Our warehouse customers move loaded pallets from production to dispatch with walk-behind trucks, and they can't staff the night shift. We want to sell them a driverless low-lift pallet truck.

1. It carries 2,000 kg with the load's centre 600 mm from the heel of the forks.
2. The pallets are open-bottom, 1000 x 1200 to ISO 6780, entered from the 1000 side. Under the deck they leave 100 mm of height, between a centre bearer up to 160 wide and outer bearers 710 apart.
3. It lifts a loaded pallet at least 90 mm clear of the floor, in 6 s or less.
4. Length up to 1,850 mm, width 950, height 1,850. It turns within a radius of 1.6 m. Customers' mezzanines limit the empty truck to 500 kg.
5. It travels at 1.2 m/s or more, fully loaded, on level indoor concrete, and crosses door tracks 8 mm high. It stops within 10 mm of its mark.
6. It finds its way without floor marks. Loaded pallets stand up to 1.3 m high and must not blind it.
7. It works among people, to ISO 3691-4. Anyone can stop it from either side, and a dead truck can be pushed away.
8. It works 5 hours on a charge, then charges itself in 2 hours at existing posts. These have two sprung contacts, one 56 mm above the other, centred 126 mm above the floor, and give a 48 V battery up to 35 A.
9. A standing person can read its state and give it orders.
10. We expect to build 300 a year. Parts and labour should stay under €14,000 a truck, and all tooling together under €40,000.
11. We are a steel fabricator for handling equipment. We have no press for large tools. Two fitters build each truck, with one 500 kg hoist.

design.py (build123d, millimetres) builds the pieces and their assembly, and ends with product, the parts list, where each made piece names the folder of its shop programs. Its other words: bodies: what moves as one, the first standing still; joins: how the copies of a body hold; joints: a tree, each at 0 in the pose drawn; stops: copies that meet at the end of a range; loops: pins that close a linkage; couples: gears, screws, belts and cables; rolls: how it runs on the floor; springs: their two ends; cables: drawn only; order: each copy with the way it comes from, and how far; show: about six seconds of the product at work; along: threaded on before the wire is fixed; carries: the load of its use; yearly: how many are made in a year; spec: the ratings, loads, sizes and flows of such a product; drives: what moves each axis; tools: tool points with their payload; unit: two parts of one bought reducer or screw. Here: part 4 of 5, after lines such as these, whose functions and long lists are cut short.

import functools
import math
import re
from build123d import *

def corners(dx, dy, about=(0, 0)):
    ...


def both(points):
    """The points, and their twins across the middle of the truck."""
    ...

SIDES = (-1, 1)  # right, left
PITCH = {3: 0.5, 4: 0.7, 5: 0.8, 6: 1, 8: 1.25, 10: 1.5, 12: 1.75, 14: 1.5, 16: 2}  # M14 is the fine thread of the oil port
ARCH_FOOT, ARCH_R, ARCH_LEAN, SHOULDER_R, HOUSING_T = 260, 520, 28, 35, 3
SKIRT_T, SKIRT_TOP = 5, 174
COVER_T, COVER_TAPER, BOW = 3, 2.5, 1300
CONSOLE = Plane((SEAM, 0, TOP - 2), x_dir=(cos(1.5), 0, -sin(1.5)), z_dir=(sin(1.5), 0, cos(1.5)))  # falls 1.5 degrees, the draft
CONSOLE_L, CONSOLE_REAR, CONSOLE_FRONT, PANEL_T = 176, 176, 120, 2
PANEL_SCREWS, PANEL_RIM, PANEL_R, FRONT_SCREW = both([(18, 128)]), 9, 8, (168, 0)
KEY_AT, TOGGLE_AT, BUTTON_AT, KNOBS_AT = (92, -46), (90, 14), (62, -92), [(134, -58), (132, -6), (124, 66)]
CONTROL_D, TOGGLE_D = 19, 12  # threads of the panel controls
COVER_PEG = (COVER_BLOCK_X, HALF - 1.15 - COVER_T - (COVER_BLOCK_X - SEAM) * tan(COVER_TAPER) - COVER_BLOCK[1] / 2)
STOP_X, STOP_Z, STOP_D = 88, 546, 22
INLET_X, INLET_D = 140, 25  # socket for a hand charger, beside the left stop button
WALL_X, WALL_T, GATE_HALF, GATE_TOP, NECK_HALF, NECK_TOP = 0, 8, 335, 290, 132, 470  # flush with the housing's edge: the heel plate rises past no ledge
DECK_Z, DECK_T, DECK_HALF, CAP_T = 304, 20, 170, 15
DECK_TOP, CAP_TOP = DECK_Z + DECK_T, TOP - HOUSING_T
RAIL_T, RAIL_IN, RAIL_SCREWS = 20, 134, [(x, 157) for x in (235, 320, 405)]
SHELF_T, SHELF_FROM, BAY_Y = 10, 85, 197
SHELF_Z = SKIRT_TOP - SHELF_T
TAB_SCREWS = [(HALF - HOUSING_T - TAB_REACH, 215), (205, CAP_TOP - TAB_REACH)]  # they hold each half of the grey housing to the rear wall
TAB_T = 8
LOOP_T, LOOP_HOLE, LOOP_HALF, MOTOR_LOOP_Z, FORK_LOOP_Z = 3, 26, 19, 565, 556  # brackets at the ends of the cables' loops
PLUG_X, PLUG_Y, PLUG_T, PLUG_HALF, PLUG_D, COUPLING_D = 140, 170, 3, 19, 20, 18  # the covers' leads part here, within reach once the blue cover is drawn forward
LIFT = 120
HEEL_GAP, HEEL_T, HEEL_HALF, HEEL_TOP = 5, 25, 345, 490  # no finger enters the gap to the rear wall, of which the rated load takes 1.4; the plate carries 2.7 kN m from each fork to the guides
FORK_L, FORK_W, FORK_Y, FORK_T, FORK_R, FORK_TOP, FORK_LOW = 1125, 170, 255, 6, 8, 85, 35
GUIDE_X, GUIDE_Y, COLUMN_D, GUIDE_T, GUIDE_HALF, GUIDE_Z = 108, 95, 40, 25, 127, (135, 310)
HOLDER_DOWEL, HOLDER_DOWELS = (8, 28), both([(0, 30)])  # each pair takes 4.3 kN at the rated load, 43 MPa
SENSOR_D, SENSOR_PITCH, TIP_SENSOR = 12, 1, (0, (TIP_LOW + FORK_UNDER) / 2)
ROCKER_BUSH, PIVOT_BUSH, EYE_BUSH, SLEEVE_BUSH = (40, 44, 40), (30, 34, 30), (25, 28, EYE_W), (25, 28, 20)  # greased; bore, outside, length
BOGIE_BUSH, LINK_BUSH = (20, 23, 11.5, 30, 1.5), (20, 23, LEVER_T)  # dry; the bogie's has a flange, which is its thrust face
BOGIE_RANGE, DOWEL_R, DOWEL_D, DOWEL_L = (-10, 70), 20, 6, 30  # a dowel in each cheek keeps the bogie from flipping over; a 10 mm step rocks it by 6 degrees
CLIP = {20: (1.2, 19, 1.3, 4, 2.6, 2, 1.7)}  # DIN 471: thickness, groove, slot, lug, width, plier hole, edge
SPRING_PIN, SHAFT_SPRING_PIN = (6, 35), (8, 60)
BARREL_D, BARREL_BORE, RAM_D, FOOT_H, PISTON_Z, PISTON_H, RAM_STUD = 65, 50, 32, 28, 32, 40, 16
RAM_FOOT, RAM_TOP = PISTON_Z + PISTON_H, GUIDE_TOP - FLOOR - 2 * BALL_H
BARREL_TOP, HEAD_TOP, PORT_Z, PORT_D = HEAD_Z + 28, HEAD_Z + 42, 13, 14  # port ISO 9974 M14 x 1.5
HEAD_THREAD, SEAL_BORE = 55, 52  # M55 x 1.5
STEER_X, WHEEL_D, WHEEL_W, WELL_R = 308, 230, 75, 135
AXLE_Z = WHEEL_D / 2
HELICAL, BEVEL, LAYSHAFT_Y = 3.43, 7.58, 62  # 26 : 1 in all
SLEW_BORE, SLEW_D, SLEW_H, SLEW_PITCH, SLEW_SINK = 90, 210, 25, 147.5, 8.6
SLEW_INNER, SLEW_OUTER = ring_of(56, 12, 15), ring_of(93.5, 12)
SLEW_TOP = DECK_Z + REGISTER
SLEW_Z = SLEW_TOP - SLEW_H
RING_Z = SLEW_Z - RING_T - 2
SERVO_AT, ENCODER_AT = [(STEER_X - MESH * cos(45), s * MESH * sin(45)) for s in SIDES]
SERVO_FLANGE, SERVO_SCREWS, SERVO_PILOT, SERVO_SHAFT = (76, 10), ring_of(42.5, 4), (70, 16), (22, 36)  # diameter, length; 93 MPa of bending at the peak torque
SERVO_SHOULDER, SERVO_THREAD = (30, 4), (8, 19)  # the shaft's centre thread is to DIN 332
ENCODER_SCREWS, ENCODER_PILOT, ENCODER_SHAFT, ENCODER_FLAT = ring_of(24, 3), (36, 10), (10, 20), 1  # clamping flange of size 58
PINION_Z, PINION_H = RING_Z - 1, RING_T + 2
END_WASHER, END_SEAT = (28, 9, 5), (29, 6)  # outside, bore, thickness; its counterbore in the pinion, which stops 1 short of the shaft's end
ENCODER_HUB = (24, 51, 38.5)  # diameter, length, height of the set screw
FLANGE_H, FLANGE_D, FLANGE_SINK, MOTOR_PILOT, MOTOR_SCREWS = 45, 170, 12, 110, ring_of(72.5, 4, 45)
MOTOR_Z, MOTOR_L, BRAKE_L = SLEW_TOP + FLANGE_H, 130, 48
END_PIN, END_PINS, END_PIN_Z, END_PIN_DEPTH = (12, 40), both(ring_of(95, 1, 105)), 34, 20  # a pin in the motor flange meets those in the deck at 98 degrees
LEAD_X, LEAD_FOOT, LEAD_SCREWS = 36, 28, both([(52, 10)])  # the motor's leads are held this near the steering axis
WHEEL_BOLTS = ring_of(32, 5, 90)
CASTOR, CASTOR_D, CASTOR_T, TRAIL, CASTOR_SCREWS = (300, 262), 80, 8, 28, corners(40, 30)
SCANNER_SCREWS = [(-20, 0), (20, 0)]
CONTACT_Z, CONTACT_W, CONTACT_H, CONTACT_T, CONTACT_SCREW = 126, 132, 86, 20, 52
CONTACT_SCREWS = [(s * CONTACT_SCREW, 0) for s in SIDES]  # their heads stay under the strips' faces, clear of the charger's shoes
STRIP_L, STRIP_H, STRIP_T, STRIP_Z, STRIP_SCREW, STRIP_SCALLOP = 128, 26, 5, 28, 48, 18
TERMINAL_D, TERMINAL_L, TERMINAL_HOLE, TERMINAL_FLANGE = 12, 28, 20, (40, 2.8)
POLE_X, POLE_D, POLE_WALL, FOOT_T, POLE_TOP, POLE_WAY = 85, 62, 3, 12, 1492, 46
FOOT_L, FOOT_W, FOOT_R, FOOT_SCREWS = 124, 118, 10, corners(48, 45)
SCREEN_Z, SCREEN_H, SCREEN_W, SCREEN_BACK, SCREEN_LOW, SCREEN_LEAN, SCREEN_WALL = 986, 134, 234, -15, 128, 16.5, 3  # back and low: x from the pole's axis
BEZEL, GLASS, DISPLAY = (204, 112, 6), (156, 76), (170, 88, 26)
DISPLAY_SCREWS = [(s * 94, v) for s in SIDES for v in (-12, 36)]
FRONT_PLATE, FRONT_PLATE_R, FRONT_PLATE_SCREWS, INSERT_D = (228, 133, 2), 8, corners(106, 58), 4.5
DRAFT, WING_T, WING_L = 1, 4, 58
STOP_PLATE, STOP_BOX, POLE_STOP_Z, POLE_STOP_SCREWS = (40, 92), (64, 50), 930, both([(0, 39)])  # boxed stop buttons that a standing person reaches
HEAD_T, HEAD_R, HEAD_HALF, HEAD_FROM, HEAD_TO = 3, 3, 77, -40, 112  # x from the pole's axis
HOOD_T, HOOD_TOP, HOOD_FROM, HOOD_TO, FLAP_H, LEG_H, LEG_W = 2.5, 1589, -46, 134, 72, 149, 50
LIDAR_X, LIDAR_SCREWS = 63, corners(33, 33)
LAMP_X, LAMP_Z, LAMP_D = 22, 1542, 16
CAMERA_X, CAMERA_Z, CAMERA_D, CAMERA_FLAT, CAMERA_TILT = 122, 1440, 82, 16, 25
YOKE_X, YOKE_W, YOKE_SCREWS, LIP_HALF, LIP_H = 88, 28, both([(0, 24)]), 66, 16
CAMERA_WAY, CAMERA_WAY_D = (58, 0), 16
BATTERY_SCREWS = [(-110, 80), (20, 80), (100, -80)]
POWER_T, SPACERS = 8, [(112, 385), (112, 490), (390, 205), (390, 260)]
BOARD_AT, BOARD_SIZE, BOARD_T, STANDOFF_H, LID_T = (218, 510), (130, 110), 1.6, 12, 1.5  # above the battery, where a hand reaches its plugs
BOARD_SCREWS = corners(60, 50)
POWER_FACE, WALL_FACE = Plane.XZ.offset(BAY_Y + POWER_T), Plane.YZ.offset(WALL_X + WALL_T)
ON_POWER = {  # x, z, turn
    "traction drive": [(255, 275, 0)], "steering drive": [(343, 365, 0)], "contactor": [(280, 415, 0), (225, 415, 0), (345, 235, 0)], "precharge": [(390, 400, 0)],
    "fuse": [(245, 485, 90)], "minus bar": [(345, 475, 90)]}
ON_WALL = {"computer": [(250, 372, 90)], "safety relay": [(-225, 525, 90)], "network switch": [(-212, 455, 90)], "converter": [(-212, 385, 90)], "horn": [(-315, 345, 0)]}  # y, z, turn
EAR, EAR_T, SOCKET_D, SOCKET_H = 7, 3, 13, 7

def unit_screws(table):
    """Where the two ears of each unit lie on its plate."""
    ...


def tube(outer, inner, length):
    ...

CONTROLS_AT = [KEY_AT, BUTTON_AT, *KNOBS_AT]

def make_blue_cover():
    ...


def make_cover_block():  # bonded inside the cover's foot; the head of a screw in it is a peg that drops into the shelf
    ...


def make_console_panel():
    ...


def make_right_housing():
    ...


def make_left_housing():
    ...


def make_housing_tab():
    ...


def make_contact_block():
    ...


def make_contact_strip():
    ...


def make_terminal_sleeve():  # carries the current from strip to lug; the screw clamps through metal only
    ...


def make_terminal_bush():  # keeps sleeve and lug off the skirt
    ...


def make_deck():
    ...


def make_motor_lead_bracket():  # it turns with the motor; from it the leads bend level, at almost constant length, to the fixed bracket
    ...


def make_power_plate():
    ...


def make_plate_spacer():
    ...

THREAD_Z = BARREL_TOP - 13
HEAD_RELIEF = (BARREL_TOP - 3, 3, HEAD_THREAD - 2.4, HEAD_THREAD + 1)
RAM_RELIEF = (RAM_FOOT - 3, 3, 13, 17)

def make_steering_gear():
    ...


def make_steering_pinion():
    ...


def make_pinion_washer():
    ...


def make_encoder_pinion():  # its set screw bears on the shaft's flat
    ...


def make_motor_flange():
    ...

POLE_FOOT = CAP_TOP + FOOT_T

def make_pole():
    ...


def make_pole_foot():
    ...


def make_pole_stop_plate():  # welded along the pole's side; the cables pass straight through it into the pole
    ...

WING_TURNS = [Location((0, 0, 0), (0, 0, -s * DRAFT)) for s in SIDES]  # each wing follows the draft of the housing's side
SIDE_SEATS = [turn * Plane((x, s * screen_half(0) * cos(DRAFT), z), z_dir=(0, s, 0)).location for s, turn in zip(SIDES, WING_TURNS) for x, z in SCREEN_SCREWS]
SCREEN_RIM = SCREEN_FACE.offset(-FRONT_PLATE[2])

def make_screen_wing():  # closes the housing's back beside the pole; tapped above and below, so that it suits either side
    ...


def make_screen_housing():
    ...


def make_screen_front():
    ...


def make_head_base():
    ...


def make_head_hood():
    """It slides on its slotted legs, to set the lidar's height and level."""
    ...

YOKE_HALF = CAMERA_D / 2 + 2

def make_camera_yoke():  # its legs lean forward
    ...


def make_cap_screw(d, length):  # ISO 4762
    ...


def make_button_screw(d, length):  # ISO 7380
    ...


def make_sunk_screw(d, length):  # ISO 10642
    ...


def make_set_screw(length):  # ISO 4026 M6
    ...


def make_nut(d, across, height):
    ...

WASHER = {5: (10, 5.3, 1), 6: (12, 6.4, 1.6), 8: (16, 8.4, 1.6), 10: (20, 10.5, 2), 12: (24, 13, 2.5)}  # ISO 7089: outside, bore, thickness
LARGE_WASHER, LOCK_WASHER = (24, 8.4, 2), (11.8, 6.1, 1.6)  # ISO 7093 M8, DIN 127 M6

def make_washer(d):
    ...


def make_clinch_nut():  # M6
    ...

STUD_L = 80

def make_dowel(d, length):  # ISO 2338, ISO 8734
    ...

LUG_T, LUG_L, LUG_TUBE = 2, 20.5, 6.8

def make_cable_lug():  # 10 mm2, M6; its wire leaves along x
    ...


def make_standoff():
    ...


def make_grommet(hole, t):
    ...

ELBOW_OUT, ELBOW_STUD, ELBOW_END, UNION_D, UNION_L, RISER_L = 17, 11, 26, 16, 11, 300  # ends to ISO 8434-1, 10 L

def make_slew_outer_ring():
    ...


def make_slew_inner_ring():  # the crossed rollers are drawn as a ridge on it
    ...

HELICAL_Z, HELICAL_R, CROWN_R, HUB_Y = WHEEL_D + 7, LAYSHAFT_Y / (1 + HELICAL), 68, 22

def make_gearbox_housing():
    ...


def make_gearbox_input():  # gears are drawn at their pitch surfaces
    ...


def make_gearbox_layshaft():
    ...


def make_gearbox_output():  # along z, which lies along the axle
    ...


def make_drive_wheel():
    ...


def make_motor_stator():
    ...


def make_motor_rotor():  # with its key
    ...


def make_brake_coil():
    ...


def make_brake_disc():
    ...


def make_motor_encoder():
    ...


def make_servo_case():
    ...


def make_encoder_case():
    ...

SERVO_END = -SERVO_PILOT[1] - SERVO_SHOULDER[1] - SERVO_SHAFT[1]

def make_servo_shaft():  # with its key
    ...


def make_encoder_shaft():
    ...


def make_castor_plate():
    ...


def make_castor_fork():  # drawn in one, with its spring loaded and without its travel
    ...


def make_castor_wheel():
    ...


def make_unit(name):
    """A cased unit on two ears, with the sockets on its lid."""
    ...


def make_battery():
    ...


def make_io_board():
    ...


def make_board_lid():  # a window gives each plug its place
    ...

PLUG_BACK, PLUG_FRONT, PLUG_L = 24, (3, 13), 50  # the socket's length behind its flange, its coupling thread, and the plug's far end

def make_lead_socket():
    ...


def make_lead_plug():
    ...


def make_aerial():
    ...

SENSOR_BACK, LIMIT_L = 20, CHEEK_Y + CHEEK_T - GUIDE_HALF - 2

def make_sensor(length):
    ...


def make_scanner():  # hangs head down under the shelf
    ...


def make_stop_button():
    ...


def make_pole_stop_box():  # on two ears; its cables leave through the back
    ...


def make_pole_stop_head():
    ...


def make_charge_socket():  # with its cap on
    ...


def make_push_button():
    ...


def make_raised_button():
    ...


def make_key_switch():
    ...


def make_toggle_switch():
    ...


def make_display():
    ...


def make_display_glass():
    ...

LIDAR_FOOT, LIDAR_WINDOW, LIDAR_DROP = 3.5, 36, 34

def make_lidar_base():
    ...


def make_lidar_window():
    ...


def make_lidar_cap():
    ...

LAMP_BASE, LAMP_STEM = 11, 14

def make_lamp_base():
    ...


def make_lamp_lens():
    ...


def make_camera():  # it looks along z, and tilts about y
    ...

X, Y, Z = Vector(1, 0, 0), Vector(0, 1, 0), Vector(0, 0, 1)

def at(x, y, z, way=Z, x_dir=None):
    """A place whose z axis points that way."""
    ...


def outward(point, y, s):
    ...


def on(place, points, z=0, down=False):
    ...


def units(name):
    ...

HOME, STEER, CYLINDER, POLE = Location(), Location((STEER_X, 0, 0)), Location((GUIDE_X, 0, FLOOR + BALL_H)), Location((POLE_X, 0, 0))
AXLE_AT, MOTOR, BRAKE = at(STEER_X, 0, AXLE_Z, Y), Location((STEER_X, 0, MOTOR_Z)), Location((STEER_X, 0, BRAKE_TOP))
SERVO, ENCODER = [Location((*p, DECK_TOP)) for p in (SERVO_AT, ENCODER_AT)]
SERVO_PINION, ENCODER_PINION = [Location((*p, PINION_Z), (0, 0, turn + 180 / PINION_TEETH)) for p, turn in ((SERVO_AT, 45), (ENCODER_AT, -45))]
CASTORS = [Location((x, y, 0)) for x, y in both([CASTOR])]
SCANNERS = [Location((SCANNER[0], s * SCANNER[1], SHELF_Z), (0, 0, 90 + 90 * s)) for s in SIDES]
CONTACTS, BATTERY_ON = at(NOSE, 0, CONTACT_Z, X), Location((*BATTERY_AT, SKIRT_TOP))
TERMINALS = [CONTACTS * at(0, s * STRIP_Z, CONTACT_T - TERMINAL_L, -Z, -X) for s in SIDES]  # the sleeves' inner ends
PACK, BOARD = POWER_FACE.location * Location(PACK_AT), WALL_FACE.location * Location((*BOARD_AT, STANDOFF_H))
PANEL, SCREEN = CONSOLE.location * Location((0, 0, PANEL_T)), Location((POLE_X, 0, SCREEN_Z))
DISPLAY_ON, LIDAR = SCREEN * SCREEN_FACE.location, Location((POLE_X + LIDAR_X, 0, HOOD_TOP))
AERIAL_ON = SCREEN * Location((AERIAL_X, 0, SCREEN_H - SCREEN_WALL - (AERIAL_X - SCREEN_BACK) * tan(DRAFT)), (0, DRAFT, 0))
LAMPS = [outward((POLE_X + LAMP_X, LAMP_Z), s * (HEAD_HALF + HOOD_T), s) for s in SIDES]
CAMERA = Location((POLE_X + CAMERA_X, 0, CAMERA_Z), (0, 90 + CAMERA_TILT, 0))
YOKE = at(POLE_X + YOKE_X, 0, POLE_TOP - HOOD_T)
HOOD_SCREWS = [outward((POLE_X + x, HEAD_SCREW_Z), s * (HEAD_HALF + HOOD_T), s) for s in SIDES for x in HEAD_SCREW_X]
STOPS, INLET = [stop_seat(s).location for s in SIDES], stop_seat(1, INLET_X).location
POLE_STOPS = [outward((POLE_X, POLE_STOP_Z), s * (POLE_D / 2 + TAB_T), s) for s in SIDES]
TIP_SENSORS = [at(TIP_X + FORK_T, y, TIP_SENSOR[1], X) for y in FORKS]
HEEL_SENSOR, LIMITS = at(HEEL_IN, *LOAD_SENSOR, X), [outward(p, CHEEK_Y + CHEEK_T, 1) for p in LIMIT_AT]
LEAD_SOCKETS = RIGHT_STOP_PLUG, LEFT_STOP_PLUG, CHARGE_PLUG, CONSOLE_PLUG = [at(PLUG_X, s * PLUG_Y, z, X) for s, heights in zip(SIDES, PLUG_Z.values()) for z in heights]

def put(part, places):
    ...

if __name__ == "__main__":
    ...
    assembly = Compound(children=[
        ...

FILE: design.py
        # Steered drive and castors
        Location((0, 0, DECK_Z)) * make_deck(),  # Deck-1
        *put(make_washer(12), on(HOME, both(RAIL_SCREWS), DECK_TOP)),  # Deck washer
        *put(make_cap_screw(12, 40), on(HOME, both(RAIL_SCREWS), DECK_TOP + WASHER[12][2])),  # Deck screw
        STEER * Location((0, 0, SLEW_Z)) * make_slew_outer_ring(),  # Slewing outer ring-1
        STEER * Location((0, 0, SLEW_Z)) * make_slew_inner_ring(),  # Slewing inner ring-1
        *put(make_cap_screw(8, 30), on(STEER, SLEW_OUTER, SLEW_Z + SLEW_SINK, True)),  # Ring screw
        STEER * Location((0, 0, RING_Z)) * make_steering_gear(),  # Steering gear-1
        STEER * Location((0, 0, SLEW_TOP)) * make_motor_flange(),  # Motor flange-1
        *put(make_dowel(*END_PIN), [*on(STEER, END_PINS, SLEW_TOP + 1), STEER * at(FLANGE_D / 2 - END_PIN_DEPTH + 2, 0, SLEW_TOP + END_PIN_Z, X)]),  # Steering stop
        *put(make_cap_screw(8, 90), on(MOTOR, SLEW_INNER, -FLANGE_SINK)),  # Turntable screw
        STEER * make_gearbox_housing(),  # Gearbox housing-1
        STEER * make_gearbox_input(),  # Gearbox input shaft-1
        STEER * Location((0, LAYSHAFT_Y, 0)) * make_gearbox_layshaft(),  # Gearbox layshaft-1
        AXLE_AT * make_gearbox_output(),  # Gearbox output shaft-1
        AXLE_AT * make_drive_wheel(),  # Drive wheel-1
        *put(make_cap_screw(10, 25), on(AXLE_AT, WHEEL_BOLTS, 10, True)),  # Wheel screw
        MOTOR * make_motor_stator(),  # Traction stator-1
        MOTOR * make_motor_rotor(),  # Traction rotor-1
        MOTOR * Location((0, 0, MOTOR_L)) * make_brake_coil(),  # Brake coil-1
        MOTOR * Location((0, 0, MOTOR_L)) * make_brake_disc(),  # Brake disc-1
        MOTOR * Location((0, 0, MOTOR_L + BRAKE_L)) * make_motor_encoder(),  # Traction encoder-1
        *put(make_cap_screw(8, 25), on(MOTOR, MOTOR_SCREWS, 12)),  # Motor screw
        BRAKE * make_motor_lead_bracket(),  # Motor lead bracket-1
        *put(make_cap_screw(5, 10), on(BRAKE, LEAD_SCREWS, LOOP_T)),  # Lead bracket screw
        SERVO * make_servo_case(),  # Steering servo-1
        SERVO_PINION * Location((0, 0, DECK_TOP - PINION_Z)) * make_servo_shaft(),  # Steering servo shaft-1
        SERVO_PINION * make_steering_pinion(),  # Steering pinion-1
        SERVO_PINION * at(0, 0, END_SEAT[1], -Z) * make_pinion_washer(),  # Pinion washer-1
        SERVO_PINION * at(0, 0, END_SEAT[1] - END_WASHER[2], -Z) * make_cap_screw(SERVO_THREAD[0], 20),  # Pinion screw-1
        ENCODER * make_encoder_case(),  # Steering encoder-1
        ENCODER_PINION * Location((0, 0, DECK_TOP - PINION_Z)) * make_encoder_shaft(),  # Steering encoder shaft-1
        ENCODER_PINION * make_encoder_pinion(),  # Encoder pinion-1
        ENCODER_PINION * at(0, ENCODER_SHAFT[0] / 2 - ENCODER_FLAT + 8, ENCODER_HUB[2], Y) * make_set_screw(8),  # Encoder set screw-1
        *put(make_cap_screw(6, 25), on(SERVO, SERVO_SCREWS, SERVO_FLANGE[1])),  # Servo screw
        *put(make_cap_screw(4, 25), on(ENCODER, ENCODER_SCREWS, -DECK_T, True)),  # Encoder screw
        *put(make_castor_plate(), CASTORS),  # Castor plate
        *put(make_castor_fork(), CASTORS),  # Castor fork
        *put(make_castor_wheel(), [place * at(-TRAIL, 0, CASTOR_D / 2, Y) for place in CASTORS]),  # Castor wheel
        *put(make_cap_screw(8, 16), [p for place in CASTORS for p in on(place, CASTOR_SCREWS, SHELF_Z - CASTOR_T, True)]),  # Castor screw
        # Electrics
        BATTERY_ON * make_battery(),  # Battery-1
        *put(make_washer(8), on(BATTERY_ON, BATTERY_SCREWS, 5)),  # Battery washer
        *put(make_cap_screw(8, 16), on(BATTERY_ON, BATTERY_SCREWS, 5 + WASHER[8][2])),  # Battery screw
        POWER_FACE.offset(-POWER_T).location * make_power_plate(),  # Power plate-1
        *put(make_plate_spacer(), on(POWER_FACE.location, SPACERS, -POWER_T, True)),  # Plate spacer
        *put(make_sunk_screw(8, 65), on(POWER_FACE.location, SPACERS)),  # Plate screw
        *put(make_unit("traction drive"), units("traction drive")),  # Traction drive
        *put(make_unit("steering drive"), units("steering drive")),  # Steering drive
        *put(make_unit("contactor"), units("contactor")),  # Contactor
        *put(make_unit("precharge"), units("precharge")),  # Precharge relay
        *put(make_unit("fuse"), units("fuse")),  # Fuse box
        *put(make_unit("minus bar"), units("minus bar")),  # Minus bar
        *put(make_cap_screw(4, 10), on(POWER_FACE.location, unit_screws(ON_POWER), EAR_T)),  # Power unit screw
        *put(make_unit("computer"), units("computer")),  # Computer
        *put(make_unit("network switch"), units("network switch")),  # Network switch
        *put(make_unit("safety relay"), units("safety relay")),  # Safety relay
        *put(make_unit("converter"), units("converter")),  # Converter
        *put(make_unit("horn"), units("horn")),  # Horn
        *put(make_cap_screw(4, 10), on(WALL_FACE.location, unit_screws(ON_WALL), EAR_T)),  # Wall unit screw
        BOARD * make_io_board(),  # IO board-1
        *put(make_standoff(), on(BOARD, BOARD_SCREWS, -STANDOFF_H) + on(BOARD, BOARD_SCREWS, BOARD_T)),  # Board standoff
        BOARD * Location((0, 0, BOARD_T + STANDOFF_H)) * make_board_lid(),  # Board lid-1
        *put(make_cap_screw(3, 6), on(BOARD, BOARD_SCREWS, BOARD_T + STANDOFF_H + LID_T)),  # Board screw
        *put(make_sensor(FORK_T), TIP_SENSORS),  # Tip sensor
        HEEL_SENSOR * make_sensor(HEEL_T),  # Load sensor-1
        *put(make_sensor(LIMIT_L), LIMITS),  # Lift limit sensor
        *put(make_scanner(), SCANNERS),  # Safety scanner
        *put(make_cap_screw(4, 16), [p for place in SCANNERS for p in on(place, SCANNER_SCREWS, SHELF_T)]),  # Scanner screw
        CONTACTS * make_contact_block(),  # Contact block-1
        *put(make_contact_strip(), [CONTACTS * at(0, s * STRIP_Z, CONTACT_T, Z, X * s) for s in SIDES]),  # Contact strip
        *put(make_sunk_screw(5, 16), on(CONTACTS, corners(STRIP_SCREW, STRIP_Z), CONTACT_T + STRIP_T)),  # Strip screw
        *put(make_sunk_screw(6, 45), on(CONTACTS, both([(0, STRIP_Z)]), CONTACT_T + STRIP_T)),  # Terminal screw
        *put(make_terminal_sleeve(), on(CONTACTS, both([(0, STRIP_Z)]), CONTACT_T - TERMINAL_L)),  # Terminal sleeve
        *put(make_terminal_bush(), on(CONTACTS, both([(0, STRIP_Z)]), -SKIRT_T - TERMINAL_FLANGE[1])),  # Terminal bush
        *put(make_cable_lug(), TERMINALS),  # Cable lug
        *put(tube(*LOCK_WASHER), [place * at(0, 0, LUG_T) for place in TERMINALS]),  # Terminal washer
        *put(make_nut(6, 10, 5.2), [place * at(0, 0, LUG_T + LOCK_WASHER[2]) for place in TERMINALS]),  # Terminal nut
        *put(make_washer(5), on(CONTACTS, CONTACT_SCREWS, CONTACT_T)),  # Contact washer
        *put(make_button_screw(5, 30), on(CONTACTS, CONTACT_SCREWS, CONTACT_T + WASHER[5][2])),  # Contact screw
        *put(make_lead_socket(), [RIGHT_STOP_PLUG, LEFT_STOP_PLUG]),  # Stop lead socket
        *put(make_lead_plug(), [RIGHT_STOP_PLUG, LEFT_STOP_PLUG]),  # Stop lead plug
        CONSOLE_PLUG * make_lead_socket(),  # Console lead socket-1
        CONSOLE_PLUG * make_lead_plug(),  # Console lead plug-1
        CHARGE_PLUG * make_lead_socket(),  # Charge lead socket-1
        CHARGE_PLUG * make_lead_plug(),  # Charge lead plug-1
        *put(make_nut(PLUG_D, 24, 3), [place * at(0, 0, -PLUG_T, -Z) for place in LEAD_SOCKETS]),  # Lead socket nut
        # Covers
        HOME * make_right_housing(),  # Right housing-1
        HOME * make_left_housing(),  # Left housing-1
        *put(make_housing_tab(), [at(WALL_X + WALL_T, s * y, z, X, way) for s in SIDES for (y, z), way in zip(TAB_SCREWS, (Y * s, Z))]),  # Housing tab
        *put(make_button_screw(6, 16), [at(WALL_X, s * y, z, -X) for s in SIDES for y, z in TAB_SCREWS]),  # Housing screw
        *put(make_stop_button(), STOPS),  # Stop button
        *put(make_nut(STOP_D, 27, 5), [p for place in STOPS for p in on(place, [(0, 0)], -HOUSING_T, True)]),  # Stop nut
        INLET * make_charge_socket(),  # Charge socket-1
        INLET * at(0, 0, -HOUSING_T, -Z) * make_nut(INLET_D, 30, 5),  # Socket nut-1
        HOME * make_blue_cover(),  # Blue cover-1
        *put(make_cover_block(), [Location((COVER_PEG[0], s * COVER_PEG[1], SKIRT_TOP), (0, 0, -s * COVER_TAPER)) for s in SIDES]),  # Cover block
        *put(make_cap_screw(6, 16), on(HOME, both([COVER_PEG]), SKIRT_TOP, True)),  # Cover peg
        CONSOLE.location * make_console_panel(),  # Console panel-1
        *put(make_button_screw(5, 12), on(PANEL, PANEL_SCREWS)),  # Panel screw
        *put(make_button_screw(4, 10), on(PANEL, [FRONT_SCREW])),  # Front screw
        *put(make_nut(4, 7, 3.2), on(PANEL, [FRONT_SCREW], -PANEL_T - COVER_T, True)),  # Front nut
        *put(make_key_switch(), on(PANEL, [KEY_AT])),  # Key switch
        *put(make_toggle_switch(), on(PANEL, [TOGGLE_AT])),  # Mode switch
        *put(make_push_button(), on(PANEL, [BUTTON_AT])),  # Push button
        *put(make_raised_button(), on(PANEL, KNOBS_AT)),  # Raised button
        *put(make_nut(CONTROL_D, 22, 3), on(PANEL, CONTROLS_AT, -PANEL_T - COVER_T, True)),  # Control nut
        *put(make_nut(TOGGLE_D, 14, 3), on(PANEL, [TOGGLE_AT], -PANEL_T - COVER_T, True)),  # Mode switch nut
        # Pole, screen and head
        POLE * Location((0, 0, CAP_TOP)) * make_pole_foot(),  # Pole foot-1
        POLE * Location((0, 0, POLE_FOOT)) * make_pole(),  # Pole-1
        *put(make_washer(10), on(POLE, FOOT_SCREWS, POLE_FOOT)),  # Pole washer
        *put(make_cap_screw(10, 25), on(POLE, FOOT_SCREWS, POLE_FOOT + WASHER[10][2])),  # Pole screw
        *put(make_pole_stop_plate(), [place * at(0, 0, -TAB_T) for place in POLE_STOPS]),  # Pole stop plate
        *put(make_pole_stop_box(), POLE_STOPS),  # Pole stop box
        *put(make_pole_stop_head(), [place * at(0, 0, STOP_BOX[1]) for place in POLE_STOPS]),  # Pole stop head
        *put(make_cap_screw(4, 10), [p for place in POLE_STOPS for p in on(place, POLE_STOP_SCREWS, EAR_T)]),  # Pole stop screw
        *put(make_screen_wing(), [SCREEN * turn * at(-WING_T, 0, SCREEN_H / 2, X, Y * s) for s, turn in zip(SIDES, WING_TURNS)]),  # Screen wing
        SCREEN * make_screen_housing(),  # Screen housing-1
        *put(make_button_screw(4, 8), [SCREEN * seat for seat in SIDE_SEATS]),  # Wing screw
        *put(tube(INSERT_D, 3, SCREEN_WALL), on(DISPLAY_ON, FRONT_PLATE_SCREWS, -FRONT_PLATE[2], True)),  # Screen insert
        SCREEN * SCREEN_RIM.location * make_screen_front(),  # Screen front-1
        *put(make_button_screw(3, 6), on(DISPLAY_ON, FRONT_PLATE_SCREWS)),  # Screen front screw
        DISPLAY_ON * make_display(),  # Touch screen-1
        DISPLAY_ON * Location((0, 0, BEZEL[2] - 3)) * make_display_glass(),  # Touch screen glass-1
        *put(make_cap_screw(3, 6), on(DISPLAY_ON, DISPLAY_SCREWS, -FRONT_PLATE[2], True)),  # Screen screw
        AERIAL_ON * make_aerial(),  # Aerial-1
        POLE * Location((0, 0, POLE_TOP)) * make_head_base(),  # Head base-1
        POLE * Location((*CAMERA_WAY, POLE_TOP)) * make_grommet(CAMERA_WAY_D, HEAD_T),  # Camera grommet-1
        POLE * Location((0, 0, HOOD_TOP - HOOD_T)) * make_head_hood(),  # Head hood-1
        *put(make_clinch_nut(), [place * at(0, 0, -HOOD_T - HEAD_T, -Z) for place in HOOD_SCREWS] + on(YOKE, YOKE_SCREWS, HOOD_T + HEAD_T)),  # Head nut
        *put(make_washer(6), HOOD_SCREWS),  # Hood washer
        *put(make_cap_screw(6, 12), [place * at(0, 0, WASHER[6][2]) for place in HOOD_SCREWS]),  # Hood screw
        LIDAR * make_lidar_base(),  # Lidar base-1
        LIDAR * Location((0, 0, LIDAR_FOOT)) * make_lidar_window(),  # Lidar window-1
        LIDAR * Location((0, 0, LIDAR_FOOT + LIDAR_WINDOW)) * make_lidar_cap(),  # Lidar cap-1
        *put(make_cap_screw(3, 6), on(LIDAR, LIDAR_SCREWS, -HOOD_T, True)),  # Lidar screw
        *put(make_lamp_base(), LAMPS),  # Lamp base
        *put(make_lamp_lens(), [place * Location((0, 0, LAMP_BASE)) for place in LAMPS]),  # Lamp lens
        *put(make_nut(LAMP_D, 19, 4), [p for place in LAMPS for p in on(place, [(0, 0)], -HOOD_T, True)]),  # Lamp nut
        YOKE * make_camera_yoke(),  # Camera yoke-1
        *put(make_button_screw(6, 10), on(YOKE, YOKE_SCREWS, 0, True)),  # Yoke screw
        CAMERA * make_camera(),  # Depth camera-1
        *put(make_button_screw(5, 10), [outward((POLE_X + CAMERA_X, CAMERA_Z), s * (YOKE_HALF + HOOD_T), s) for s in SIDES]),  # Camera screw
    ])


# ---- The product
def c(name, *numbers):
    """Names of copies."""
    return [f"{name}-{k}" for k in numbers or (1,)]


def n(name, count):
    return c(name, *range(1, count + 1))


def one(*names):
    return [f"{name}-1" for name in names]


def two(name, k):
    """The k-th pair of copies."""
    return c(name, 2 * k - 1, 2 * k)


def made(material, finish, *names, **more):
    return {name: {"folder": name.lower().replace(" ", "_"), "material": material, "finish": finish, **more} for name in names}


def standard(what, *names):
    return {name: {"bought": what} for name in names}


def bought(what, material, finish, grams, *threads):
    return {"bought": what, "material": material, "finish": finish, "grams": grams, **({"threads": list(threads)} if threads else {})}


def thread(d, z0, z1, pitch=None, male=False, about=(0, 0)):
    return {"male": male, "d": d, "pitch": pitch or PITCH[d], "from": [*about, z0], "to": [*about, z1]}


def bush(size, grams, *names):
    return {name: bought(size, "mild steel strip with sintered bronze and PTFE lining", "tin-plated steel", grams) for name in names}


def greased(size, grams):
    return bought("wrapped bush {} x {} x {}, steel-backed, acetal-lined with grease pockets, 70 MPa swinging".format(*size), "mild steel strip with sintered bronze and acetal lining", "tin-plated steel", grams)


def circlip(d, grams, *names):
    thick, groove, slot = CLIP[d][:3]
    return {name: {**bought(f"shaft circlip DIN 471 {d} x {thick}, groove {groove} x {slot}", "spring steel", "zinc steel", grams), "flexible": True} for name in names}


def spring_pin(size, grams, *names):
    return {name: bought("slotted spring pin ISO 8752 {} x {}, heavy duty".format(*size), "spring steel", "oiled spring steel", grams) for name in names}


def connector(lead, poles):
    """A keyed pair; the socket, on the chassis, has the shrouded contacts."""
    what = f"of a screw-locking circular connector, size {PLUG_D}, keyed, {poles}"
    return {f"{lead} lead socket": bought(f"panel socket {what}", "PA6 V0", "black plastic", 14, thread(PLUG_D, 0, -10, 1, True), thread(COUPLING_D, *PLUG_FRONT, 1, True)),
            f"{lead} lead plug": bought(f"cable plug {what}", "PA6 V0", "black plastic", 18, thread(COUPLING_D, PLUG_FRONT[0] + 2, PLUG_FRONT[1], 1))}


def panel_nut(d, pitch, height, grams):
    return bought(f"panel nut M{d} x {pitch}", "brass", "nickel", grams, thread(d, 0, height, pitch))


def sensor(what, length):
    return bought(what, "brass", "nickel", 25, thread(SENSOR_D, 0, -length, SENSOR_PITCH, True))


S355, S235, GREY, DARK = "structural steel S355", "mild steel S235", "#43484f paint", "#26292d paint"
GEARBOX = "helical-bevel gearbox 26:1, 300 N m rated, 600 N m in braking, upright wheel drive, oil bath"
TRACTION = "brushless servo motor 48 V 1.5 kW 3000 rpm, 4.8 N m, with safety encoder and 16 N m 24 V 30 W spring brake with hand release"
STEERING = "servo gear motor 48 V 400 W 3000 rpm with encoder and 50:1 planetary gearbox of size 80, 54 N m, keyed shaft 22 x 36 with an M8 centre thread, for 3.5 kN radial"
ANGLE, SLEWING = "multi-turn absolute safety encoder 24 V, size 58, shaft 10 x 20 with a flat", "sealed crossed roller bearing 90 x 210 x 25 with mounting holes, static 76.8 kN"
SPRUNG = "spring-loaded swivel castor, 80 x 32 polyurethane, 150 kg, with height adjuster: preload 350 N, 10 N/mm, 15 of travel"  # the drive wheel keeps 2 kN or more
ROLLER, LIDAR_UNIT = "pallet truck load roller 80 x 70, cast polyurethane bonded to a steel hub, seats for 6204, 550 kg", "navigation lidar 360 degrees, 24 V 8 W, Ethernet"
LAMP, TOUCH = "amber LED signal lamp 24 V 2 W", "7 inch touch screen 24 V 5 W, Ethernet"
BOXED_STOP = "emergency stop button in a yellow box 64 x 64 x 50 with two ears, 40 mm head, twist release, 2 NC"

PIECES = {
    **made(S355, GREY, "Base plate", "Rear wall", "Cheek", "Deck", "Deck rail", "Cap", "Link lug", "Shelf", "Console tab", "Heel plate", "Fork", "Fork tip", "Tip plate", "Fork rib", "Doubler", "Lower guide", "Upper guide", "Guide web", "Bearing block"),
    **made(S355, "zinc steel", "Ram plate", "Column holder", "Link keeper"),
    **made("spring steel", "zinc steel", "Return spring"),
    **made(S355, DARK, "Rocker hub", "Rocker arm", "Rocker lever", "Link", "Rod sleeve", "Push rod", "Rod eye", "Arm cheek", "Arm tie", "Bogie plate"),
    **made(S235, GREY, "Baffle", "Bay wall", "Skirt", "Wiring cover", "Right housing", "Left housing", "Housing tab", "Pole foot", "Pole", "Pole stop plate", "Screen wing", "Head base", "Head hood", "Motor cable bracket", "Fork cable bracket"),
    **made(S235, GREY, "Apron", "Right plug bracket", "Left plug bracket", "Pivot flag", "Screen front"),
    **made(S235, DARK, "Console panel", "Camera yoke", "Motor lead bracket"),
    **made("galvanised steel DX51D", "zinc steel", "Board lid"),
    **made(S355, DARK, "Cylinder foot"),
    **made(S355, DARK, "Cylinder barrel", threads=[thread(HEAD_THREAD, BARREL_TOP, THREAD_Z, 1.5)]),
    **made("ductile iron", "blackened steel", "Cylinder head", threads=[thread(HEAD_THREAD, THREAD_Z, HEAD_RELIEF[0], 1.5, True)]),
    **made("ductile iron", "steel", "Piston", threads=[thread(16, RAM_FOOT, RAM_FOOT - RAM_STUD - 3)]),
    **made("steel C45", "chrome", "Piston rod", threads=[thread(16, RAM_FOOT - RAM_STUD, RAM_RELIEF[0], male=True)]),
    **made("hardened shaft steel", "chrome", "Guide column"),
    **made("alloy steel 42CrMo4", "ground steel", "Rocker shaft", "Link pin", "Eye pin", "Pivot pin", "Arm pin", "Bogie pin"),
    **made("alloy steel 42CrMo4", "blackened steel", "Steering gear", "Steering pinion"),
    **made("steel C45", "steel", "Roller axle"),
    **made("steel C45", "blackened steel", "Encoder pinion", "Pinion washer"),
    **made("phosphor bronze", "bronze", "Arm washer"),
    **made("acetal (POM)", "white plastic", "Rocker collar"),
    **made("phenolic laminate", "#2f7d46 paint", "Contact block"),
    **made("phenolic laminate", "#5a3a22 plastic", "Terminal bush"),
    **made("brass C260", "brass", "Contact strip"),
    **made("brass C360", "brass", "Terminal sleeve"),
    **made("aluminium 6061-T6", "aluminium", "Motor flange", "Power plate", "Plate spacer"),
    **made("ABS", "#0c7fbd paint", "Blue cover"),
    **made("ABS", "black plastic", "Cover block"),
    **made("ABS", "#43484f plastic", "Screen housing"),
    **made("FR4", "green", "IO board"),
    **standard("ISO4762 M3x6", "Board screw", "Lidar screw", "Screen screw"), **standard("ISO7380 M3x6", "Screen front screw"),
    **standard("ISO4762 M4x10", "Power unit screw", "Wall unit screw", "Pole stop screw"), **standard("ISO4762 M4x16", "Scanner screw"), **standard("ISO4762 M4x25", "Encoder screw"),
    **standard("ISO4762 M5x10", "Lead bracket screw"), **standard("ISO4762 M6x25", "Servo screw"), **standard("ISO4762 M6x16", "Cover peg"),
    **standard("ISO4762 M8x16", "Battery screw", "Castor screw", "Cylinder screw", "Ram screw"), **standard("ISO4762 M8x25", "Motor screw"),
    **standard("ISO4762 M8x30", "Ring screw", "Holder screw"), **standard("ISO4762 M8x90", "Turntable screw"), **standard("ISO4762 M8x100", "Pack screw"),
    **standard("ISO4762 M10x25", "Column screw", "Wheel screw"), **standard("ISO4762 M12x40", "Deck screw"), **standard("ISO4762 M12x50", "Ram plate screw"),
    **standard("ISO7380 M6x10", "Yoke screw"), **standard("ISO7380 M5x10", "Camera screw"), **standard("ISO7380 M5x12", "Panel screw"),
    **standard("ISO7380 M6x16", "Housing screw"), **standard("ISO7380 M4x8", "Wing screw"), **standard("ISO7380 M4x10", "Front screw"),
    **standard("ISO10642 M8x65", "Plate screw"), **standard("ISO10642 M10x25", "Axle screw"),
    **standard("ISO7380 M6x10", "Flag screw"), **standard("ISO7380 M8x20", "Apron screw"), **standard("ISO4762 M8x20", "Pinion screw"), **standard("ISO4026 M6x8", "Encoder set screw"),
    **standard("ISO4032 M4", "Front nut"), **standard("ISO4035 M16", "Lock nut"), **standard(f"ROD M16x{STUD_L}", "Rod stud"),
    **standard("BEARING 6204", "Bearing inner ring", "Bearing outer ring"),
    **standard("ISO7089 M5", "Contact washer"), **standard("ISO7089 M8", "Battery washer", "Pack washer", "Holder washer"), **standard("CLINCH M6", "Head nut"),
    **standard("ISO7089 M12", "Deck washer", "Ram plate washer"),
    **{name: {"bought": what, "finish": "brass"} for name, what in (("Strip screw", "ISO10642 M5x16"), ("Terminal screw", "ISO10642 M6x45"), ("Terminal nut", "ISO4032 M6"), ("Contact screw", "ISO7380 M5x30"))},
    **{name: {"bought": what, "finish": "stainless steel"} for name, what in (("Pole screw", "ISO4762 M10x25"), ("Pole washer", "ISO7089 M10"), ("Hood screw", "ISO4762 M6x12"), ("Hood washer", "ISO7089 M6"))},
    **standard(f"ISO2338 {DOWEL_D}x{DOWEL_L}", "Bogie stop"), **standard("ISO2338 {}x{}".format(*HOLDER_DOWEL), "Holder dowel"),
    **bush("flanged composite bush 40 x 44 x 26, flange 53", 62, "Guide bush"),
    **bush("wrapped composite bush 20 x 23 x 15", 11, "Link bush"), **bush("flanged composite bush 20 x 23 x 11.5, flange 30", 11, "Bogie bush"),
    "Rocker bush": greased(ROCKER_BUSH, 70), "Pivot bush": greased(PIVOT_BUSH, 40), "Eye bush": greased(EYE_BUSH, 32), "Sleeve bush": greased(SLEEVE_BUSH, 16),
    **{name: bought("flush grease nipple DIN 3405 D1, M6", "steel", "zinc steel", 2, thread(6, 0, -6, male=True)) for name in ("Hub nipple", "Eye nipple", "Sleeve nipple", "Pivot nipple")},
    **circlip(LINK_BUSH[0], 1.3, "Link circlip"),
    **spring_pin(SPRING_PIN, 4.7, "Arm spring pin", "Bogie spring pin", "Eye spring pin"), **spring_pin(SHAFT_SPRING_PIN, 14.5, "Shaft spring pin"),
    "Screen insert": bought("knurled heat-set insert M3, 4.5 x 3", "brass", "brass", 0.25, thread(3, 0, SCREEN_WALL)),
    "Steering stop": bought("hardened dowel pin ISO 8734, 12 x 40", "steel", "ground steel", 35),
    "Ball washer": bought("spherical washer DIN 6319 C 17, case-hardened", "steel", "blackened steel", 13),
    "Ball seat": bought("conical seat DIN 6319 D 19, case-hardened", "steel", "blackened steel", 19),
    "Spigot washer": bought("large washer ISO 7093, 8.4 x 24 x 2", "steel", "zinc steel", 6),
    "Terminal washer": bought("spring lock washer DIN 127, 6.1 x 11.8 x 1.6, drawn as it is pressed flat", "stainless steel", "stainless steel", 0.9),
    "Cable lug": bought("tubular crimp lug 10 mm2 for M6", "copper", "tin-plated copper", 5),
    "Roller hub": bought(ROLLER, "steel", "steel", 730), "Roller tyre": bought(ROLLER, "polyurethane", "#f2a81d plastic", 180),
    "Arm shim": bought("shim ring 30 x 42 x 2, steel, DIN 988", "steel", "steel", 10.6),
    "Bogie shim": bought("shim ring 20 x 28 x 1, steel, DIN 988", "steel", "steel", 2.4),
    "Roller shim": bought("shim ring 20 x 28 x 2, steel, DIN 988", "steel", "steel", 4.7),
    "Board standoff": bought("threaded board pillar M3, 12 long, with a 6 mm stud, 5.5 across flats", "brass", "brass", 2.5, thread(3, 0, -6, male=True), thread(3, STANDOFF_H, STANDOFF_H - 7)),
    "Head O-ring": bought("O-ring 47 x 2.5, NBR 90", "rubber NBR", "black rubber", 1),
    "Loop grommet": bought("rubber grommet for a 26 mm hole in 3 mm sheet, bore 20", "rubber EPDM", "black rubber", 2.1),
    "Camera grommet": bought("rubber grommet for a 16 mm hole in 3 mm sheet, bore 10", "rubber EPDM", "black rubber", 1.2),
    "Fork grommet": bought("rubber grommet for a 10 mm hole in 6 mm plate, bore 6.4", "rubber EPDM", "black rubber", 0.5),
    "Piston seal": bought("U-cup piston seal 50 x 40 x 8, NBR 90, 250 bar", "rubber NBR", "black rubber", 6.3),
    "Wiper": bought("wiper seal 32 x 40 x 5, NBR", "rubber NBR", "black rubber", 2.4),
    "Piston guide ring": {**bought("split guide ring 50 x 47 x 9.5", "acetal (POM)", "black plastic", 3), "flexible": True},
    "Rod guide ring": {**bought("split guide ring 32 x 35 x 9.5, with PTFE, for dry running", "acetal (POM)", "black plastic", 2), "flexible": True},
    "Oil elbow": bought("adjustable hydraulic elbow M14 x 1.5 for an ISO 9974 port, with its NBR seal and a hose-burst valve that shuts at 6 l/min, 250 bar", "steel", "zinc steel", 75,
                        thread(PORT_D, 0, -ELBOW_STUD, 1.5, True), {**thread(UNION_D, 0, 0, 1.5, True), "from": [ELBOW_END, 0, ELBOW_OUT], "to": [ELBOW_END - UNION_L, 0, ELBOW_OUT]}),
    "Riser pipe": bought("hydraulic pipe 10 x 1.5, 300 long, with cutting rings, nuts and a straight union to ISO 8434-1, 250 bar", "steel", "zinc steel", 170, thread(UNION_D, -9, 0, 1.5)),

    "Power pack": bought("hydraulic power pack 48 V 0.8 kW, 3500 rpm, 0.9 ml/rev, 160 bar, 0.7 l tank, with check, relief and 24 V lowering valves, and a pressure-compensated 3 l/min flow regulator for lowering", "aluminium", "#30343a paint", 8500),
    "Slewing outer ring": bought(SLEWING, "bearing steel", "ground steel", 3000),
    "Slewing inner ring": bought(SLEWING, "bearing steel", "ground steel", 1860),
    "Gearbox housing": bought(GEARBOX, "cast iron", DARK, 11500, *[thread(8, RING_Z, RING_Z - 13.5, about=p) for p in SLEW_INNER]),
    "Gearbox input shaft": bought(GEARBOX, "steel", "steel", 480),
    "Gearbox layshaft": bought(GEARBOX, "steel", "steel", 720),
    "Gearbox output shaft": bought(GEARBOX, "steel", "steel", 3300, *[thread(10, HUB_Y, 41.7, about=p) for p in WHEEL_BOLTS]),
    "Drive wheel": bought("drive wheel 230 x 75, polyurethane on cast iron, 1100 kg", "polyurethane", "#e39a1c plastic", 7200),
    "Traction stator": bought(TRACTION, "aluminium", "black paint", 5600),
    "Traction rotor": bought(TRACTION, "steel", "steel", 3200),
    "Brake coil": bought(TRACTION, "steel", "zinc steel", 2400, *[thread(5, BRAKE_L, BRAKE_L - 10, about=p) for p in LEAD_SCREWS]),
    "Brake disc": bought(TRACTION, "steel", "black linings", 255),
    "Traction encoder": bought(TRACTION, "aluminium", "black plastic", 120),
    "Steering servo": bought(STEERING, "aluminium", "black paint", 3400),
    "Steering servo shaft": bought(STEERING, "steel", "steel", 320, thread(SERVO_THREAD[0], SERVO_END, SERVO_END + SERVO_THREAD[1])),
    "Steering encoder": bought(ANGLE, "aluminium", "aluminium", 300, *[thread(4, 0, 7, about=p) for p in ENCODER_SCREWS]),
    "Steering encoder shaft": bought(ANGLE, "stainless steel", "steel", 30),
    "Castor plate": bought(SPRUNG, "steel", "zinc steel", 600),
    "Castor fork": bought(SPRUNG, "steel", "zinc steel", 1100),
    "Castor wheel": bought(SPRUNG, "polyurethane", "#e39a1c plastic", 550),
    "Battery": bought("LiFePO4 battery 48 V 50 Ah in a steel case, with BMS protection, isolator, thermistors and a fused charge port that wakes it, 100 A", "steel", "#2b3a55 paint", 26000),
    "Traction drive": bought("servo drive 48 V, 40 A, 100 A peak, CANopen, safe stop 1, safe torque off, safe brake output with its own 24 V inlet", "aluminium", "black anodised aluminium", 1100),
    "Steering drive": bought("servo drive 48 V, 12 A, 30 A peak, fused, CANopen, safe torque off", "aluminium", "black anodised aluminium", 350),
    "Contactor": bought("DC contactor 48 V 100 A with mirror contact, coil 24 V 4 W with its suppressor", "PA6-GF30 V0", "black plastic", 300),
    "Precharge relay": bought("precharge module: 10 ohm 25 W resistor behind a 48 V 10 A relay, coil 24 V 1 W", "aluminium", "aluminium", 70),
    "Horn": bought("electronic horn 24 V 3 W, 90 dB", "ABS", "black plastic", 70),
    "Aerial": bought("self-adhesive Wi-Fi aerial 2.4 and 5 GHz, 70 x 16, with its coaxial lead", "ABS", "black plastic", 5),
    "Charge socket": bought("panel socket for a hand charger, 2 poles, 58 V 25 A, with cap, 25 mm", "PA6 V0", "black plastic", 30, thread(INLET_D, 0, -14, 1.5, True)),
    "Fuse box": bought("fuse box 58 V with bolt-down fuses: 100 A main, 50 A charge, 40 A pump, 7.5 A control", "PA6-GF30 V0", "red plastic", 200),
    "Minus bar": bought("covered distribution block, 5 studs, 150 A", "PA6-GF30 V0", "black plastic", 120),
    "Computer": bought("fanless navigation computer with inertial unit, 24 V 25 W", "aluminium", "aluminium", 1000),
    "Network switch": bought("Ethernet switch with PoE and Wi-Fi client, 24 V 5 W", "aluminium", "#30343a paint", 220),
    "Safety relay": bought("programmable safety controller PL d, 24 V 4 W: safe speed and angle, field switching, edge input, contactor monitoring, CANopen", "PA6 V0", "yellow plastic", 260),
    "Converter": bought("DC-DC converter 48 V to 24 V, 200 W, fused", "aluminium", "aluminium", 300),
    "Tip sensor": sensor("photoelectric sensor M12 x 1, 24 V", FORK_T),
    "Load sensor": sensor("photoelectric pallet sensor M12 x 1, 24 V, background suppression at 30 mm", HEEL_T),
    "Lift limit sensor": sensor("inductive proximity sensor M12 x 1, 24 V, 4 mm", LIMIT_L),
    "Safety scanner": bought("safety laser scanner 270 degrees, 24 V 4 W, 16 switched sets of warning and protective fields, two safety outputs", "PC", "#33373c plastic", 260, *[thread(4, 0, -9, about=p) for p in SCANNER_SCREWS]),
    "Bumper": bought("pressure-sensitive safety edge 25 x 20, self-adhesive, made to length", "rubber EPDM", "#2c2f33 rubber", 800),
    "Stop button": bought("emergency stop button 22 mm, 42 mm head, twist release, 2 NC", "PA6", "#f0642d plastic", 55, thread(STOP_D, 0, -14, 1.5, True)),
    "Pole stop box": bought(BOXED_STOP, "PA6", "yellow plastic", 140),
    "Pole stop head": bought(BOXED_STOP, "PA6", "#f0642d plastic", 30),
    "Key switch": bought("key switch 19 mm, 48 V 5 A", "brass", "chrome", 45, thread(CONTROL_D, 0, -14, 1, True)),
    "Mode switch": bought("toggle switch 12 mm, 24 V 2 A", "brass", "chrome", 25, thread(TOGGLE_D, 0, -14, 0.75, True)),
    "Push button": bought("panel push button 19 mm, momentary, 24 V 2 A", "stainless steel", "stainless steel", 22, thread(CONTROL_D, 0, -14, 1, True)),
    "Raised button": bought("raised push button 19 mm, momentary, 24 V 2 A", "PA6", "#2a2d31 plastic", 18, thread(CONTROL_D, 0, -14, 1, True)),
    **connector("Stop", "4 poles, 58 V 10 A"), **connector("Console", "8 poles, 58 V 10 A"), **connector("Charge", "2 poles, 58 V 25 A"),
    "Socket nut": panel_nut(INLET_D, 1.5, 5, 12), "Lead socket nut": panel_nut(PLUG_D, 1, 3, 4.6),
    "Stop nut": panel_nut(STOP_D, 1.5, 5, 10), "Control nut": panel_nut(CONTROL_D, 1, 3, 3.4), "Mode switch nut": panel_nut(TOGGLE_D, 0.75, 3, 1.4), "Lamp nut": panel_nut(LAMP_D, 1.5, 4, 3.7),
    "Touch screen": bought(TOUCH, "ABS", "#2a2d31 plastic", 450, *[thread(3, 0, BEZEL[2] - 0.4, about=p) for p in DISPLAY_SCREWS]),
    "Touch screen glass": bought(TOUCH, "glass", "#070808 plastic", 45),
    "Lidar base": bought(LIDAR_UNIT, "aluminium", DARK, 220, *[thread(3, 0, LIDAR_FOOT, about=p) for p in LIDAR_SCREWS]),
    "Lidar window": bought(LIDAR_UNIT, "PC", "#e3163a plastic", 120),
    "Lidar cap": bought(LIDAR_UNIT, "aluminium", GREY, 60),
    "Lamp base": bought(LAMP, "ABS", "#2a2d31 plastic", 40, thread(LAMP_D, 0, -LAMP_STEM, 1.5, True)),
    "Lamp lens": bought(LAMP, "PC", "#ff5f14 plastic", 20),
    "Depth camera": bought("stereo depth camera 5 V 3 W, USB", "aluminium", DARK, 260, *[{**thread(5, 0, 0), "from": [0, s * YOKE_HALF, 0], "to": [0, s * (YOKE_HALF - 10), 0]} for s in SIDES]),
}

HANDS = (("right", 1, -1), ("left", 2, 1))  # name, number of the copy, side
# Thrust washers and shims are free to turn; each is listed with the body that it is kept in
BODIES = {
    "chassis": one("Base plate"),
    "forks": one("Heel plate", "Lower guide", "Upper guide", "Ram plate", "Piston", "Piston seal", "Piston guide ring", "Piston rod", "Ram screw", "Load sensor")
    + [k for name in ("Ball seat", "Ball washer", "Spigot washer") for k in c(name, 2)]
    + [k for name in ("Fork", "Fork tip", "Tip plate", "Wiring cover", "Guide web", "Rocker shaft", "Shaft spring pin", "Pivot pin", "Pivot flag", "Flag screw", "Tip sensor", "Fork grommet") for k in n(name, 2)]
    + [k for name in ("Fork rib", "Doubler", "Guide bush", "Ram plate washer", "Ram plate screw", "Bearing block", "Rocker collar", "Arm washer", "Arm shim", "Pivot nipple")
       for k in n(name, 4)],
    "steering": one("Slewing inner ring", "Steering gear", "Motor flange", "Gearbox housing", "Traction stator", "Brake coil", "Traction encoder", "Motor lead bracket")
    + n("Turntable screw", 12) + n("Motor screw", 4) + n("Lead bracket screw", 2) + c("Loop grommet", 3) + c("Steering stop", 3),
    "drive wheel": one("Drive wheel", "Gearbox output shaft") + n("Wheel screw", 5),
    "layshaft": one("Gearbox layshaft"),
    "traction rotor": one("Traction rotor", "Brake disc", "Gearbox input shaft"),
    "steering pinion": one("Steering pinion", "Steering servo shaft", "Pinion washer", "Pinion screw"),
    "encoder pinion": one("Encoder pinion", "Steering encoder shaft", "Encoder set screw"),
}


def hinge(name, on_body, point, axis, **more):
    return {"name": name, "type": "hinge", "on": on_body, "moves": name, "at": list(point), "axis": axis, **more}


ALONG, ACROSS, UPRIGHT = [1, 0, 0], [0, 1, 0], [0, 0, 1]
JOINTS = [
    {"name": "lift", "type": "slide", "on": "chassis", "moves": "forks", "at": [GUIDE_X, GUIDE_Y, GUIDE_Z[1]], "axis": UPRIGHT, "range": [0, LIFT]},
    hinge("steering", "chassis", (STEER_X, 0, SLEW_Z + SLEW_H / 2), UPRIGHT, range=[-90, 90]),
    hinge("drive wheel", "steering", (STEER_X, 0, AXLE_Z), ACROSS),
    hinge("layshaft", "steering", (STEER_X, LAYSHAFT_Y, HELICAL_Z), UPRIGHT),
    hinge("traction rotor", "steering", (STEER_X, 0, MOTOR_Z), UPRIGHT),
    hinge("steering pinion", "chassis", (*SERVO_AT, DECK_TOP), UPRIGHT),
    hinge("encoder pinion", "chassis", (*ENCODER_AT, DECK_TOP), UPRIGHT),
]
LOOPS, WHEELS = [], [["drive wheel", "Drive wheel-1"]]
JOINS = (
    # MAG fillet welds
    [["Base plate-1", k, "weld"] for k in one("Rear wall", "Skirt") + n("Cheek", 2) + n("Baffle", 2)]
    + [[a, b, "weld"] for a in one("Cap", "Bay wall") for b in n("Cheek", 2)]
    + [["Cap-1", k, "weld"] for k in one("Rear wall", "Motor cable bracket") + n("Console tab", 2)]
    + [["Heel plate-1", k, "weld"] for k in one("Lower guide", "Upper guide") + n("Fork", 2) + n("Fork rib", 4) + n("Guide web", 2) + n("Bearing block", 4)]
    + [[a, b, "weld"] for a in one("Lower guide", "Upper guide") for b in n("Guide web", 2)]
    + [["Pole-1", k, "weld"] for k in one("Pole foot", "Head base") + n("Screen wing", 2) + n("Pole stop plate", 2)]
    + [[half, j, "weld"] for k, half in enumerate(one("Right housing", "Left housing"), 1) for j in two("Housing tab", k)]
    + [["Rear wall-1", "Fork cable bracket-1", "weld"], ["Cylinder foot-1", "Cylinder barrel-1", "weld"], ["Bumper-1", "Base plate-1", "glue"]]
    + [["Traction rotor-1", "Gearbox input shaft-1", "press"]]  # a keyed push fit, and each shaft has its own bearings
    + [["Head base-1", k, "press"] for k in n("Head nut", 6)] + [["Screen housing-1", k, "press"] for k in n("Screen insert", 4)]
    + [[seat, pin, "press"] for seat, pin in zip(one("Deck", "Deck", "Motor flange"), n("Steering stop", 3))]
    + [["Blue cover-1", k, "glue"] for k in n("Cover block", 2)] + [["Screen housing-1", "Aerial-1", "glue"]]
    + [[plate_, k, "press"] for plate_, pair in (("Lower guide-1", 1), ("Upper guide-1", 2)) for k in two("Guide bush", pair)]
)
